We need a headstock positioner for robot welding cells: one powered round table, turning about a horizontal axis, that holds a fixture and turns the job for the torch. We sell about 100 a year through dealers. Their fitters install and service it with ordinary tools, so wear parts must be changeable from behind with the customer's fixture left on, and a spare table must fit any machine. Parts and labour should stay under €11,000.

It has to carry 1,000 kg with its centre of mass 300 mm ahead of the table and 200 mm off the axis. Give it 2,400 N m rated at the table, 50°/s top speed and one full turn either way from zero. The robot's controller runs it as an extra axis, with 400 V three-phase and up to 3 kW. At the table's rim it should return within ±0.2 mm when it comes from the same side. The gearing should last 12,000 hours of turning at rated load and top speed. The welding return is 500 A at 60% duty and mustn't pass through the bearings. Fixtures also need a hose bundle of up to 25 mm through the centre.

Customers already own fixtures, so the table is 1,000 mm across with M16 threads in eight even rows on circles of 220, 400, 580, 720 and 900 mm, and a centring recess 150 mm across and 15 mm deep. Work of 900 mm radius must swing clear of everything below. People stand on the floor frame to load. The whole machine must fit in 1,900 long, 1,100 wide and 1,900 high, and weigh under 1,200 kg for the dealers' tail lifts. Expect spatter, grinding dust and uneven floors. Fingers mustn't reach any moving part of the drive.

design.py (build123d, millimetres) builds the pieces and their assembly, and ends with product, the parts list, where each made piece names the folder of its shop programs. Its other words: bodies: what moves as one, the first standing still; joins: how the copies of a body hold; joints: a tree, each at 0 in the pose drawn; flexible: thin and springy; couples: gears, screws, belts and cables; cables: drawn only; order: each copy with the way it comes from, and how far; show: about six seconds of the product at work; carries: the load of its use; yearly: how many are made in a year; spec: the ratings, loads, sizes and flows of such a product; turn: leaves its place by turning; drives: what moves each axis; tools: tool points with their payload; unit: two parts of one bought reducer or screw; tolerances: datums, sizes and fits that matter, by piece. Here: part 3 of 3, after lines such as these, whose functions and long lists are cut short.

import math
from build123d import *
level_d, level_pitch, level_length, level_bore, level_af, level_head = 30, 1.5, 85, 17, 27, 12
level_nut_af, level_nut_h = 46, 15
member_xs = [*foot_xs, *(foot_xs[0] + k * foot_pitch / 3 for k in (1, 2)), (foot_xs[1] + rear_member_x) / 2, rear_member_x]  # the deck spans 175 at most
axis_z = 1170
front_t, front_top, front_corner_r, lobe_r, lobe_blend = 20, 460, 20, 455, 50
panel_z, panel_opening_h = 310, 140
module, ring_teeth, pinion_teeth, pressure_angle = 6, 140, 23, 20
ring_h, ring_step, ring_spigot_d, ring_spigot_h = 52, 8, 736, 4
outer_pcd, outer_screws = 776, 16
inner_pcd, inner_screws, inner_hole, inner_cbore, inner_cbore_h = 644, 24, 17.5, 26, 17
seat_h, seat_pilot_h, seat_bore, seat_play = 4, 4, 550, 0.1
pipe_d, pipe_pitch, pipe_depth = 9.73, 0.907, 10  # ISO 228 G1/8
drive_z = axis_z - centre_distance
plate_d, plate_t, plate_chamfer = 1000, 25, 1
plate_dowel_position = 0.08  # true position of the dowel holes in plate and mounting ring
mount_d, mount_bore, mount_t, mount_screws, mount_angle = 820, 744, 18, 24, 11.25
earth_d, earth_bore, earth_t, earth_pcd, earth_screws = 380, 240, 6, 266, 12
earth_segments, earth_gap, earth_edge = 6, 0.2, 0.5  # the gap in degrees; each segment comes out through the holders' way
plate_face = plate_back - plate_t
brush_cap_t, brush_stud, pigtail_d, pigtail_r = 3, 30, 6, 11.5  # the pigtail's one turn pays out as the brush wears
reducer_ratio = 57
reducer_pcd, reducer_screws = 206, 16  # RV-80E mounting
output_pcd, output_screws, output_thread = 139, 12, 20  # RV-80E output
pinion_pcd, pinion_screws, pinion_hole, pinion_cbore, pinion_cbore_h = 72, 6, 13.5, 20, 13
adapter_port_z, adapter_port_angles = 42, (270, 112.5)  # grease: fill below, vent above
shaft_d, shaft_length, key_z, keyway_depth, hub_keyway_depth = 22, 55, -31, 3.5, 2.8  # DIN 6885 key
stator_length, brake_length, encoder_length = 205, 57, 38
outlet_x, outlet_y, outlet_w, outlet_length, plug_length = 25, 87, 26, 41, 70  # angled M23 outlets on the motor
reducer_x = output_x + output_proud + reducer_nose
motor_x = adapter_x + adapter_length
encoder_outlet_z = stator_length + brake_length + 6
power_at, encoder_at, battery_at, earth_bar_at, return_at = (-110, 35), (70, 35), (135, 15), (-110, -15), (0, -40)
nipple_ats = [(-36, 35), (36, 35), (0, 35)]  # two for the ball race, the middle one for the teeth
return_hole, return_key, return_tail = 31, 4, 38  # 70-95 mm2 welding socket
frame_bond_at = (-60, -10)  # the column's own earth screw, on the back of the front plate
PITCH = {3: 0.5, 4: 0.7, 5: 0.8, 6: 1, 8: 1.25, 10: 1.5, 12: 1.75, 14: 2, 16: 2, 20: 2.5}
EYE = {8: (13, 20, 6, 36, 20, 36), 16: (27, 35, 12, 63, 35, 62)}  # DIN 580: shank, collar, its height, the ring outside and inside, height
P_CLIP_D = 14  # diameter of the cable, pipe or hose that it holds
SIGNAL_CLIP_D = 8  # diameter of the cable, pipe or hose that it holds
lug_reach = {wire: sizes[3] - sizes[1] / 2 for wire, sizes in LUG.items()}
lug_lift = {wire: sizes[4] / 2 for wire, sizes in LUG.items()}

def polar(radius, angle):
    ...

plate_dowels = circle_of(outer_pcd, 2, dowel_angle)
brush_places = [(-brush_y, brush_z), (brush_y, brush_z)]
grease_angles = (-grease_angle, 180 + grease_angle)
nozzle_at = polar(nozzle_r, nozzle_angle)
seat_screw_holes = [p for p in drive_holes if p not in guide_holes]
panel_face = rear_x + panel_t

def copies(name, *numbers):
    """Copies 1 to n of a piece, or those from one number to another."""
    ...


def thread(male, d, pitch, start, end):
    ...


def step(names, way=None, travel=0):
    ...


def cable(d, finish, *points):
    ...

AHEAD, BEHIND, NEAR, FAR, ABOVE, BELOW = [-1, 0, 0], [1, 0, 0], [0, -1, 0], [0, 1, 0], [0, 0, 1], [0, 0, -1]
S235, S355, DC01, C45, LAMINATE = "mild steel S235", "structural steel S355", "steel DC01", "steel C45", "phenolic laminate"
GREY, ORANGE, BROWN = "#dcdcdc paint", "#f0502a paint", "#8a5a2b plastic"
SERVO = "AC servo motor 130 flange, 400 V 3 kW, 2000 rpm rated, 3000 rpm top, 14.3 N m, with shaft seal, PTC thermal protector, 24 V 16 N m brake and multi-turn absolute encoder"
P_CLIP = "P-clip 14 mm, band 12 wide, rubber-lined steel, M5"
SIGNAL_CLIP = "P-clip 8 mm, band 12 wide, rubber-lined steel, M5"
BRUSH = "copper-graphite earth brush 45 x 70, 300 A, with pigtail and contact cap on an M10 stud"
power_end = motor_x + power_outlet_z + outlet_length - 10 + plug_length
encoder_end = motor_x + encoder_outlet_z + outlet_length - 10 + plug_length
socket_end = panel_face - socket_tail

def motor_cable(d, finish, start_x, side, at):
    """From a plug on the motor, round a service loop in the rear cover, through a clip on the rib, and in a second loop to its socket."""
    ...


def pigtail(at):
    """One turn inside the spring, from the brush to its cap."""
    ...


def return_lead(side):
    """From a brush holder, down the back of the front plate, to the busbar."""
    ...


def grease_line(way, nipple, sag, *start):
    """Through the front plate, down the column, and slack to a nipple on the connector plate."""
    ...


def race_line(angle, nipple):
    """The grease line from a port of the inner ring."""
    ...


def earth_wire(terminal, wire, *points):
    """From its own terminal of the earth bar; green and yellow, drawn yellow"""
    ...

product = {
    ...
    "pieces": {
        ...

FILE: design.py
        "Servo encoder": {"bought": SERVO, "material": "aluminium", "finish": "dark grey paint", "grams": 500,
                          "threads": [thread(True, 23, 1, (outlet_x, outlet_y, encoder_outlet_z + outlet_w), (outlet_x, outlet_y, encoder_outlet_z + outlet_length))]},
        "Servo rotor": {"bought": SERVO, "material": "steel", "finish": "steel", "grams": 4100,
                        "threads": [thread(False, 6, PITCH[6], (0, 0, -shaft_length), (0, 0, 20 - shaft_length))]},
        "Brush": {"bought": BRUSH, "material": "copper graphite", "finish": "#5a3a2e plastic", "grams": 590},
        "Brush cap": {"bought": BRUSH, "material": "brass", "finish": "brass", "grams": 55, "threads": [thread(True, 10, PITCH[10], (0, 0, 0), (0, 0, -brush_stud))]},
        "Lifting eye": {"bought": "eye bolt DIN580 M16, 700 kg, steel C15E, zinc-plated", "material": "forged steel C15E", "finish": "zinc steel", "grams": 273,
                        "threads": [thread(True, 16, PITCH[16], (0, 0, -EYE[16][0]), (0, 0, 0))]},
        "Drive eye": {"bought": "eye bolt DIN580 M8, 140 kg, steel C15E, zinc-plated", "material": "forged steel C15E", "finish": "zinc steel", "grams": 47,
                      "threads": [thread(True, 8, PITCH[8], (0, 0, -EYE[8][0]), (0, 0, 0))]},
        "Mounting washer": {"bought": "heavy washer DIN 7349 M12, 13 x 30 x 6, zinc-plated", "material": "steel", "finish": "zinc steel", "grams": 27},
        "Zero plug": {"bought": "push-in protective plug for a 12 mm hole", "material": "LDPE", "finish": "yellow plastic", "grams": 0.5},
        "Hose grommet": {"bought": "rubber grommet, blind, for a 40 mm hole, 40 x 32, 3 mm panel", "material": "rubber", "finish": "black rubber", "grams": 8, "flexible": True},
        "Lock nut": {"bought": "thin nut ISO 8675 M30x1.5, zinc-plated", "material": "steel", "finish": "zinc steel", "grams": 125,
                     "threads": [thread(False, level_d, level_pitch, (0, 0, 0), (0, 0, level_nut_h))]},
        "Column lock washer": {"bought": "spring lock washer M20, DIN 127 B, 20.2 x 33.6 x 4", "material": "zinc steel", "finish": "zinc steel", "grams": 16},
        "Key": {"bought": "parallel key DIN6885 A 6 x 6 x 32, steel C45", "material": C45, "finish": "steel", "grams": 9},
        "Grease plug": {"bought": "taper screw plug DIN906 M10x1, steel, hexagon socket 5", "material": "steel", "finish": "zinc steel", "grams": 4,
                        "threads": [thread(True, 10, 1, (0, 0, 0), (0, 0, -8))]},
        "Grease fitting": {"bought": "push-in grease line fitting G1/8, 6 mm tube, straight, 150 bar", "material": "brass", "finish": "nickel", "grams": 14,
                           "threads": [thread(True, pipe_d, pipe_pitch, (0, 0, 0), (0, 0, -6))]},
        "Grease nipple": {"bought": "bulkhead grease nipple DIN 71412 A, M12x1, push-in for 6 mm tube", "material": "brass", "finish": "nickel", "grams": 22,
                          "threads": [thread(True, 12, 1, (0, 0, 0), (0, 0, -14))]},
        "Nipple nut": {"bought": "panel nut M12x1, 17 across flats", "material": "brass", "finish": "nickel", "grams": 6, "threads": [thread(False, 12, 1, (0, 0, 0), (0, 0, 5))]},
        "Lead lug": {"bought": "bare ring terminal 50 mm2, M10", "material": "copper, tinned", "finish": "tin", "grams": 17},
        "Tube spacer": {"bought": "compression limiter for M6, 6.2 x 8 x 8, steel, zinc-plated", "material": "steel", "finish": "zinc steel", "grams": 1.3},
        "Lug washer": {"bought": "small washer ISO 7092 M10, 10.5 x 18 x 1.6, zinc-plated", "material": "steel", "finish": "zinc steel", "grams": 2},
        "Earth lug": {"bought": "bare ring terminal 6 mm2, M6", "material": "copper, tinned", "finish": "tin", "grams": 2.1},
        "Earth core lug": {"bought": "bare ring terminal 2.5 mm2, M4", "material": "copper, tinned", "finish": "tin", "grams": 1.2},
        "Lead clip": {"bought": P_CLIP, "material": "zinc steel", "finish": "zinc steel", "grams": 6.3},
        "Clip liner": {"bought": P_CLIP, "material": "rubber", "finish": "black rubber", "grams": 1.5, "flexible": True},
        "Encoder clip": {"bought": SIGNAL_CLIP, "material": "zinc steel", "finish": "zinc steel", "grams": 4.9},
        "Encoder clip liner": {"bought": SIGNAL_CLIP, "material": "rubber", "finish": "black rubber", "grams": 0.9, "flexible": True},
        "Band nut": {"bought": "CLINCH M4", "finish": ORANGE},
        "Power plug": {"bought": "M23 power cable plug, 8 pins, keyed, 630 V 30 A", "material": "zinc", "finish": "nickel", "grams": 130, "threads": [thread(False, 23, 1, (0, 0, 0), (0, 0, 10))]},
        "Encoder plug": {"bought": "M23 signal cable plug, 12 pins, keyed, 160 V 7 A", "material": "zinc", "finish": "nickel", "grams": 110, "threads": [thread(False, 23, 1, (0, 0, 0), (0, 0, 10))]},
        "Power socket": {"bought": "M23 power flange socket, 8 pins, keyed, 630 V 30 A", "material": "zinc", "finish": "nickel", "grams": 60},
        "Encoder socket": {"bought": "M23 signal flange socket, 12 pins, keyed, 160 V 7 A", "material": "zinc", "finish": "nickel", "grams": 50},
        "Return socket": {"bought": "insulated welding panel socket 70-95 mm2, 500 A, EN 60974-12", "material": "brass", "finish": "black plastic", "grams": 190,
                          "threads": [thread(True, 30, 1.5, (0, 0, 0), (0, 0, -22)), thread(False, 10, PITCH[10], (0, 0, -return_tail), (0, 0, -18))]},
        "Return socket nut": {"bought": "insulating panel nut M30x1.5", "material": "PA6", "finish": "black plastic", "grams": 5, "threads": [thread(False, 30, 1.5, (0, 0, 0), (0, 0, 8))]},
        "Battery box": {"bought": "encoder backup battery box with primary cell ER14505 3.6 V, blocking diode, fuse and lead", "material": "ABS", "finish": "black plastic", "grams": 40},
        "Reducer O-ring": {"bought": "ORING 185x3", "material": "rubber NBR"},
        "Output O-ring": {"bought": "ORING 115x3", "material": "rubber NBR"},
        "Motor O-ring": {"bought": "ORING 110x3", "material": "rubber NBR"},
        # Screws of ring, faceplate, drive and guards are set with medium thread locker, which is not listed
        # The faceplate's take their full torque. The mounting ring's take 48 N m and clamp with 20 kN each, which is 40 MPa on the laminate
        # under their washers; at a friction of 0.15 they hold 72 kN, against 22 kN from weight and peak torque
        **{name: {"bought": size, "finish": "zinc steel"} for name, size in {
            "Column screw": "ISO4762 M20x70", "Column washer": "ISO7089 M20", "Column dowel": "ISO2338 12x40",
            "Ring screw": "ISO4762 M16x50", "Mounting screw": "ISO4762 M12x55", "Nozzle screw": "ISO4762 M6x65", "Faceplate screw": "ISO4762 M16x25", "Faceplate dowel": "ISO2338 12x40",
            "Tube screw": "ISO4762 M6x16", "Earth ring screw": "ISO10642 M6x16",
            "Carrier screw": "ISO4762 M8x25", "Carrier washer": "ISO7089 M8", "Holder screw": "ISO4762 M5x20",
            "Brush nut": "ISO4032 M10", "Lug screw": "ISO4762 M10x20", "Busbar screw": "ISO4762 M10x30", "Clip screw": "ISO4762 M5x12",
            "Seat screw": "ISO4762 M12x40", "Seat washer": "ISO7089 M12",
            "Table lock screw": "ISO4762 M12x40", "Table lock washer": "ISO7089 M12",
            "Reducer screw": "ISO4762 M8x70", "Flange screw": "ISO4762 M8x30", "Pinion screw": "ISO4762 M12x55", "Motor screw": "ISO4762 M8x30", "Draw bolt": "ISO4762 M6x40",
            "Guard screw": "ISO7380 M5x10", "Band screw": "ISO7380 M4x6", "Cover screw": "ISO7380 M6x12", "Panel screw": "ISO7380 M6x16",
            "Socket screw": "ISO4762 M3x8", "Battery screw": "ISO4762 M4x8", "Earth screw": "ISO7380 M6x10", "Earth core screw": "ISO7380 M4x8",
            "Earth bar screw": "ISO4762 M5x16", "Earth terminal screw": "ISO4762 M8x16", "Earth terminal washer": "ISO7089 M8"}.items()},
    },
    "bodies": {
        "frame": ["Rail-1"],
        "table": ["Faceplate-1", "Slewing geared ring-1", "Slewing front seal-1", "Insulating ring-1", "Mounting ring-1", "Centre tube-1", *copies("Earth segment", earth_segments),
                  *copies("Insulating sleeve", mount_screws), *copies("Mounting washer", mount_screws), *copies("Mounting screw", mount_screws),
                  *copies("Faceplate screw", outer_screws), *copies("Faceplate dowel", 2),
                  *copies("Tube spacer", 4), *copies("Tube screw", 4), *copies("Earth ring screw", earth_screws)],
        "pinion": ["Pinion-1", "Reducer output-1", "Output flange-1", "Output O-ring-1", *copies("Flange screw", output_screws), *copies("Pinion screw", pinion_screws)],
        "rotor": ["Servo rotor-1", "Key-1", "Input gear-1", "Draw bolt-1"],
    },

    "joins": [
        # Floor frame: MAG fillet welds; the pads are butt welded into the rails' bevels, below their seats, and the deck is stitch welded
        *[[member, rail, "weld"] for member in copies("Cross member", len(member_xs)) for rail in copies("Rail", 2)],
        *[[f"Rail cap-{k + 1}", f"Rail-{k % 2 + 1}", "weld"] for k in range(4)],
        *[[f"Seating pad-{k}", f"Rail-{k}", "weld"] for k in (1, 2)],
        *[[f"{name}-{k + 1}", f"Rail-{k // 3 + 1}", "weld"] for name in ("Foot", "Gusset") for k in range(6)],
        *[[f"Gusset-{k}", f"Foot-{k}", "weld"] for k in range(1, 7)],
        *[["Deck-1", rail, "weld"] for rail in copies("Rail", 2)],
        *[[f"Levelling screw-{k}", f"Floor pad-{k}", "rests"] for k in range(1, 7)],
        # Column: MAG welds, dressed flush outside and stress relieved before machining
        ["Seat ring-1", "Front plate-1", "weld"],
        *[[wall, other, "weld"] for wall in copies("Side wall", 2) for other in ("Front plate-1", "Rear wall-1", "Foot plate-1", "Top plate-1", *copies("Rib", 3))],
        *[[plate, other, "weld"] for plate in ("Front plate-1", "Rear wall-1") for other in ("Foot plate-1", "Top plate-1")],
        *[[rib, "Front plate-1", "weld"] for rib in copies("Rib", 3)],
        # Guards and rear cover: TIG seams and fillets
        *[[tab, "Upper band-1", "weld"] for tab in copies("Band tab", 3)],
        *[[tab, "Lower band-2", "weld"] for tab in copies("Band tab", 4, 5)], *[[tab, "Lower band-1", "weld"] for tab in copies("Band tab", 6, 7)],
        *[[piece, "Guard wall-1", "weld"] for piece in ("Guard face-1", *copies("Guard tab", 4))], ["Guard lip-1", "Guard face-1", "weld"],
        *[[cheek, "Rear cover-1", "weld"] for cheek in copies("Cover cheek", 2)],
        # Dowels, clinch nuts, plug and grommet
        *[[f"Column dowel-{k}", f"Seating pad-{k}", "press"] for k in (1, 2)],
        *[[f"Faceplate dowel-{k}", "Mounting ring-1", "press"] for k in (1, 2)],
        *[[nut, "Upper band-1", "press"] for nut in copies("Band nut", 4)],
        ["Zero plug-1", "Front plate-1", "press"], ["Hose grommet-1", "Access cover-1", "snap"],
    ],
    "joints": [
        {"name": "turn", "type": "hinge", "on": "frame", "moves": "table", "at": [-seat_h - ring_h / 2, 0, axis_z], "axis": [1, 0, 0], "range": [-360, 360]},
        {"name": "pinion", "type": "hinge", "on": "frame", "moves": "pinion", "at": [reducer_x, 0, drive_z], "axis": [1, 0, 0]},
        {"name": "rotor", "type": "hinge", "on": "frame", "moves": "rotor", "at": [motor_x + stator_length / 2, 0, drive_z], "axis": [1, 0, 0]},
    ],
    "couples": [
        {"follows": "pinion", "drive": "turn", "ratio": -ring_teeth / pinion_teeth, "between": ["Pinion-1", "Slewing geared ring-1"]},
        {"follows": "rotor", "drive": "pinion", "ratio": reducer_ratio, "between": ["Input gear-1", "Reducer output-1"], "unit": True},
    ],
    # 347:1 in all; 50 deg/s is 2890 rpm at the motor and 51 at the pinion, where the reducer is rated 544 N m.
    # 2400 N m at the plate ask 411 N m of it, for a life of 15,000 h, and 9 N m of the motor.
    # The rated load takes 1960 N m and the ring's friction 240; reaching 50 deg/s in half a second takes 230 more.
    "drives": [{"joint": "turn", "by": ["Servo stator-1", "Servo rotor-1"], "rated": 2400, "peak": 4000, "speed": 50, "brake": True}],
    "tools": [{"on": "Faceplate-1", "at": [plate_face - 300, 200, axis_z], "payload_kg": 1000}],
    "carries": [{"on": ["Faceplate-1"], "newtons": 9810}],
    # The dowel holes of faceplate and mounting ring are reamed through one bushed jig, centred on the spigot or in its bore;
    # the plate's lower one is then milled longer towards the other, so that any plate fits any ring
    "tolerances": {name: {"features": [{"at": [x, y, z], "size": "H7", "position": plate_dowel_position} for x, y in holes]}
                   for name, z, holes in (("Faceplate", -plate_t / 2, plate_dowels[:1]), ("Mounting ring", mount_t / 2, plate_dowels))},
    # The robot's cabinet holds the servo drive, the 24 V supply and the stop circuit; the harness ends at the connector plate.
    #   Motor:   400 V 3-phase from the servo drive behind a 16 A breaker; 7.5 A rated, held to 11 A for the reducer's sake; Power socket,
    #            4 x 2.5 mm2 of the orange cable, Power plug.
    #   Brake:   24 V DC 1 A from the drive's brake output, spring-applied; a 2 x 1 mm2 pair in the orange cable.
    #   Encoder: 5 V DC 0.2 A and serial data to the drive's feedback input; Encoder socket, green cable, Encoder plug.
    #   Heat:    the winding's PTC trips the drive, which also limits the current; a pair in the green cable.
    #   Backup:  3.6 V from the Battery box, spliced into the green cable at the Encoder socket. A lost count is set again with a pin
    #            in the zero hole, behind the Zero plug.
    #   Earth:   one conductor to each terminal of the Earth bar, which lies on a bare strip of the connector plate: 2.5 mm2 from the Power socket's
    #            PE pin, the orange cable's 2.5 mm2 core to the motor, and 6 mm2 to the column's Earth screw, with 250 mm of slack.
    #            The site's 16 mm2 bond goes under the Earth terminal screw, outside on a bare spot of the foot plate.
    #   Welding return: 500 A at 60% duty; Earth segments, two brushes and their pigtails, two 50 mm2 leads, Busbar, Return socket.
    #   Stop:    the cell's stop button and gate open both safe-torque-off channels of the drive and drop the brake.
    "cables": [
        motor_cable(P_CLIP_D, "orange plastic", power_end, -1, power_at),
        motor_cable(SIGNAL_CLIP_D, "green plastic", encoder_end, 1, encoder_at),
        return_lead(-1), return_lead(1),
        *[pigtail(at) for at in brush_places],
        cable(3, "red plastic", ((panel_face, battery_at[0], panel_z + battery_at[1]), AHEAD), ((socket_end - 10, battery_at[0], panel_z + battery_at[1]), AHEAD),
              ((socket_end - 35, (battery_at[0] + encoder_at[0]) / 2, panel_z + battery_at[1] + 6), NEAR), ((socket_end, encoder_at[0] + 5, panel_z + encoder_at[1] - 5), BEHIND)),
        earth_wire(0, 6, ((350, -85, 300), [-1, 0, -2]), ((300, -60, 215), [-1, 1, -1]), ((230, 100, 200), [-1, 1, 0]), ((130, 120, 200), [-1, -1, 0]), ((60, 0, 205), [-1, -3, 0]),
                   ((front_t + lug_lift[6], frame_bond_at[0], panel_z + frame_bond_at[1] - lug_reach[6]), ABOVE)),
        earth_wire(1, 2.5, ((340, power_at[0], panel_z + power_at[1] - P_CLIP_D / 2), AHEAD)),
        earth_wire(2, 2.5, ((376, -128, panel_z + 26), [0, 1, 2]), ((socket_end, power_at[0] - 6, panel_z + power_at[1] + 4), BEHIND)),
        *[race_line(angle, nipple) for angle, nipple in zip(grease_angles, nipple_ats)],
        grease_line(nozzle_at, nipple_ats[2], 60),
    ],
    "order": [
        *[{"group": f"leveller {k}", "steps": [step(f"Levelling screw-{k}"), step(f"Lock nut-{k}", BELOW, 50)]} for k in range(1, 7)],
        {"group": "base", "steps": [
            step("Rail-1"), step(copies("Cross member", len(member_xs)), FAR, 50), step("Rail-2", FAR, 50), step(copies("Seating pad", 2), ABOVE, 130),
            step(copies("Rail cap", 2), AHEAD, 20), step(copies("Rail cap", 3, 4), BEHIND, 20), step(copies("Foot", 6), BELOW, 30), step(copies("Gusset", 6), ABOVE, 130),
            step("Deck-1", ABOVE, 30), step([f"@leveller {k}" for k in range(1, 7)], ABOVE, 50), step(copies("Column dowel", 2), ABOVE, 40)]},
        step(copies("Floor pad", 6)), step("@base", ABOVE, 50),
        {"group": "column", "steps": [
            step("Front plate-1"), step("Seat ring-1", AHEAD, 30), step("Side wall-1", BEHIND, 50), step(copies("Rib", 3), FAR, 120), step("Side wall-2", FAR, 120),
            step("Foot plate-1", BELOW, 50), step("Top plate-1", ABOVE, 50), step("Rear wall-1", BEHIND, 50), step(copies("Lifting eye", 2), ABOVE, 50)]},
        step("@column", ABOVE, 60),
        step(copies("Column washer", 8), ABOVE, 20), step(copies("Column lock washer", 8), ABOVE, 20), step(copies("Column screw", 8), ABOVE, 90),
        step("Earth terminal washer-1", BEHIND, 20), step("Earth terminal screw-1", BEHIND, 30),
        {"group": "mounting ring", "steps": [step("Mounting ring-1"), step(copies("Faceplate dowel", 2), AHEAD, 30)]},
        {"group": "bearing", "steps": [
            step(["Slewing inner ring-1", "Slewing geared ring-1", "Slewing front seal-1", "Slewing rear seal-1"]), step("Insulating ring-1", AHEAD, 20),
            step(copies("Insulating sleeve", mount_screws), BEHIND, 60), step("@mounting ring", AHEAD, 20),
            step(copies("Mounting washer", mount_screws), BEHIND, 30), step(copies("Mounting screw", mount_screws), BEHIND, 80)]},
        step("@bearing", AHEAD, 50),
        step(copies("Ring screw", inner_screws), AHEAD, 100),
        *[step(f"Grease fitting-{k + 1}", [0, polar(1, a)[0], -polar(1, a)[1]], 30) for k, a in enumerate(grease_angles)],
        {"group": "nozzle", "steps": [step("Grease nozzle-1"), step("Grease fitting-3", BEHIND, 20)]},
        step("@nozzle", AHEAD, 80), step(copies("Nozzle screw", 2), AHEAD, 80),
        {"group": "motor", "steps": [
            step(["Servo stator-1", "Servo brake-1", "Servo encoder-1", "Servo rotor-1"]), step("Key-1", ABOVE, 20), step("Input gear-1", AHEAD, 70),
            step("Draw bolt-1", AHEAD, 60), step("Motor O-ring-1", AHEAD, 100)]},
        {"group": "drive", "steps": [
            step("Eccentric seat-1"), step(["Reducer case-1", "Reducer output-1"], BEHIND, 60), step("Reducer O-ring-1", BEHIND, 30), step("Motor adapter-1", BEHIND, 40),
            step(copies("Reducer screw", reducer_screws), BEHIND, 90), step("Output O-ring-1", AHEAD, 50), step("Output flange-1", AHEAD, 50), step(copies("Flange screw", output_screws), AHEAD, 60),
            step("Pinion-1", AHEAD, 30), step(copies("Pinion screw", pinion_screws), AHEAD, 80), step("@motor", BEHIND, 110), step(copies("Motor screw", 4), BEHIND, 50),
            *[step(f"Grease plug-{k + 1}", [0, *polar(1, a)], 30) for k, a in enumerate(adapter_port_angles)], step("Drive eye-1", ABOVE, 30)]},
        # A boom through the rear opening holds the drive by its eye until it hangs on the guide pins
        step(copies("Guide pin", 2), BEHIND, 40), step("@drive", BEHIND, 520),
        step(copies("Seat washer", len(seat_screw_holes)), BEHIND, 20), step(copies("Seat screw", len(seat_screw_holes)), BEHIND, 60),
        {"group": "upper band", "steps": [step("Upper band-1"), step(copies("Band tab", 3), BEHIND, 30), step(copies("Band nut", 4), ABOVE, 10)]},
        {"group": "near band", "steps": [step("Lower band-1"), step(copies("Band tab", 6, 7), BEHIND, 30)]},
        {"group": "far band", "steps": [step("Lower band-2"), step(copies("Band tab", 4, 5), BEHIND, 30)]},
        step("@near band", AHEAD, 100), step("@far band", AHEAD, 100), step("@upper band", AHEAD, 100),
        step(copies("Guard screw", 7), AHEAD, 30), step(copies("Band screw", 4), BELOW, 20),
        {"group": "faceplate", "steps": [
            step("Faceplate-1"), step(copies("Earth segment", earth_segments), BEHIND, 20), step(copies("Earth ring screw", earth_screws), BEHIND, 30),
            step("Centre tube-1", BEHIND, 20), step(copies("Tube spacer", 4), BEHIND, 20), step(copies("Tube screw", 4), BEHIND, 30)]},
        step("@faceplate", AHEAD, 160), step(copies("Faceplate screw", outer_screws), AHEAD, 50), step("Zero plug-1", BEHIND, 20),
        step("Table lock-1", BEHIND, 30), step(copies("Table lock washer", 2), BEHIND, 60), step(copies("Table lock screw", 2), BEHIND, 90),
        {"group": "pinion guard", "steps": [step("Guard face-1"), step("Guard lip-1", AHEAD, 20), step("Guard wall-1", BEHIND, 30), step(copies("Guard tab", 4), BEHIND, 40)]},
        {"put": ["@pinion guard"], "path": [[0, 0, -160], [-150, 0, 0]]}, step(copies("Guard screw", 8, 11), AHEAD, 30),
        step("Brush carrier-1", BEHIND, 420), step(copies("Carrier washer", 4), BEHIND, 20), step(copies("Carrier screw", 4), BEHIND, 50),
        *[{"group": f"brush {k}", "steps": [step(f"Brush holder-{k}"), step(f"Brush cap-{k}", AHEAD, 170), step(f"Brush spring-{k}", AHEAD, 140), step(f"Brush-{k}", AHEAD, 90)]} for k in (1, 2)],
        step(["@brush 1", "@brush 2"], BEHIND, 500), step(copies("Holder screw", 6), BEHIND, 40),
        step(copies("Lead lug", 2), BEHIND, 30), step(copies("Lug washer", 2), BEHIND, 20), step(copies("Brush nut", 2), BEHIND, 30),
        step([*copies("Lead clip", 4), *copies("Clip liner", 4)], BEHIND, 30), step(copies("Clip screw", 4), BEHIND, 30),
        *[{"put": names, "path": [[0, 0, 50], [200, 0, 0]]} for names in (["Lead clip-5", "Clip liner-5", "Encoder clip-1", "Encoder clip liner-1"], copies("Clip screw", 5, 6))],
        step("Earth lug-2", BEHIND, 20), step("Earth screw-2", BEHIND, 20),
        {"group": "connectors", "steps": [
            step("Connector plate-1"), step(["Power socket-1", "Encoder socket-1", "Return socket-1", "Battery box-1", *copies("Grease nipple", 3)], BEHIND, 50),
            step([*copies("Socket screw", 8), *copies("Battery screw", 2)], BEHIND, 30), step(["Return socket nut-1", *copies("Nipple nut", 3), "Earth bar-1"], AHEAD, 50),
            step([*copies("Earth bar screw", 2), "Earth lug-1", *copies("Earth core lug", 2)], AHEAD, 30),
            step(["Busbar-1", "Earth screw-1", *copies("Earth core screw", 2)], AHEAD, 30), step(copies("Lead lug", 3, 4), AHEAD, 30), step(copies("Lug washer", 3, 5), AHEAD, 20),
            step([*copies("Lug screw", 2), "Busbar screw-1"], AHEAD, 40)]},
        step("@connectors", BEHIND, 80), step(copies("Panel screw", 6), BEHIND, 30), step(["Power plug-1", "Encoder plug-1"], BEHIND, 30),
        {"group": "rear cover", "steps": [step("Rear cover-1"), step("Cover cheek-1", NEAR, 20), step("Cover cheek-2", FAR, 20)]},
        step("@rear cover", BEHIND, 120), step("Access cover-1", BEHIND, 20), step("Hose grommet-1", BEHIND, 20), step(copies("Cover screw", 12), BEHIND, 30),
    ],
    "show": [{"move": {"turn": -45}, "seconds": 1.5}, {"move": {"turn": 315}, "seconds": 7.2, "steady": True}, {"move": {"turn": 360}, "seconds": 1.5}],
    "spec": {
        "grams": 1000000,
        "size": [None, plate_d, None],
        "volts": 400,
        "watts": 3000,
        "mates": [["Faceplate-1", "M16"], ["Faceplate-1", "PCD 900"]],
        "loads": [{"on": "Faceplate-1", "newtons": 9810, "way": [0, 0, -1], "at": [plate_face - 300, 200, axis_z]}, {"joint": "turn", "newton_metres": 2400}],
    },
}
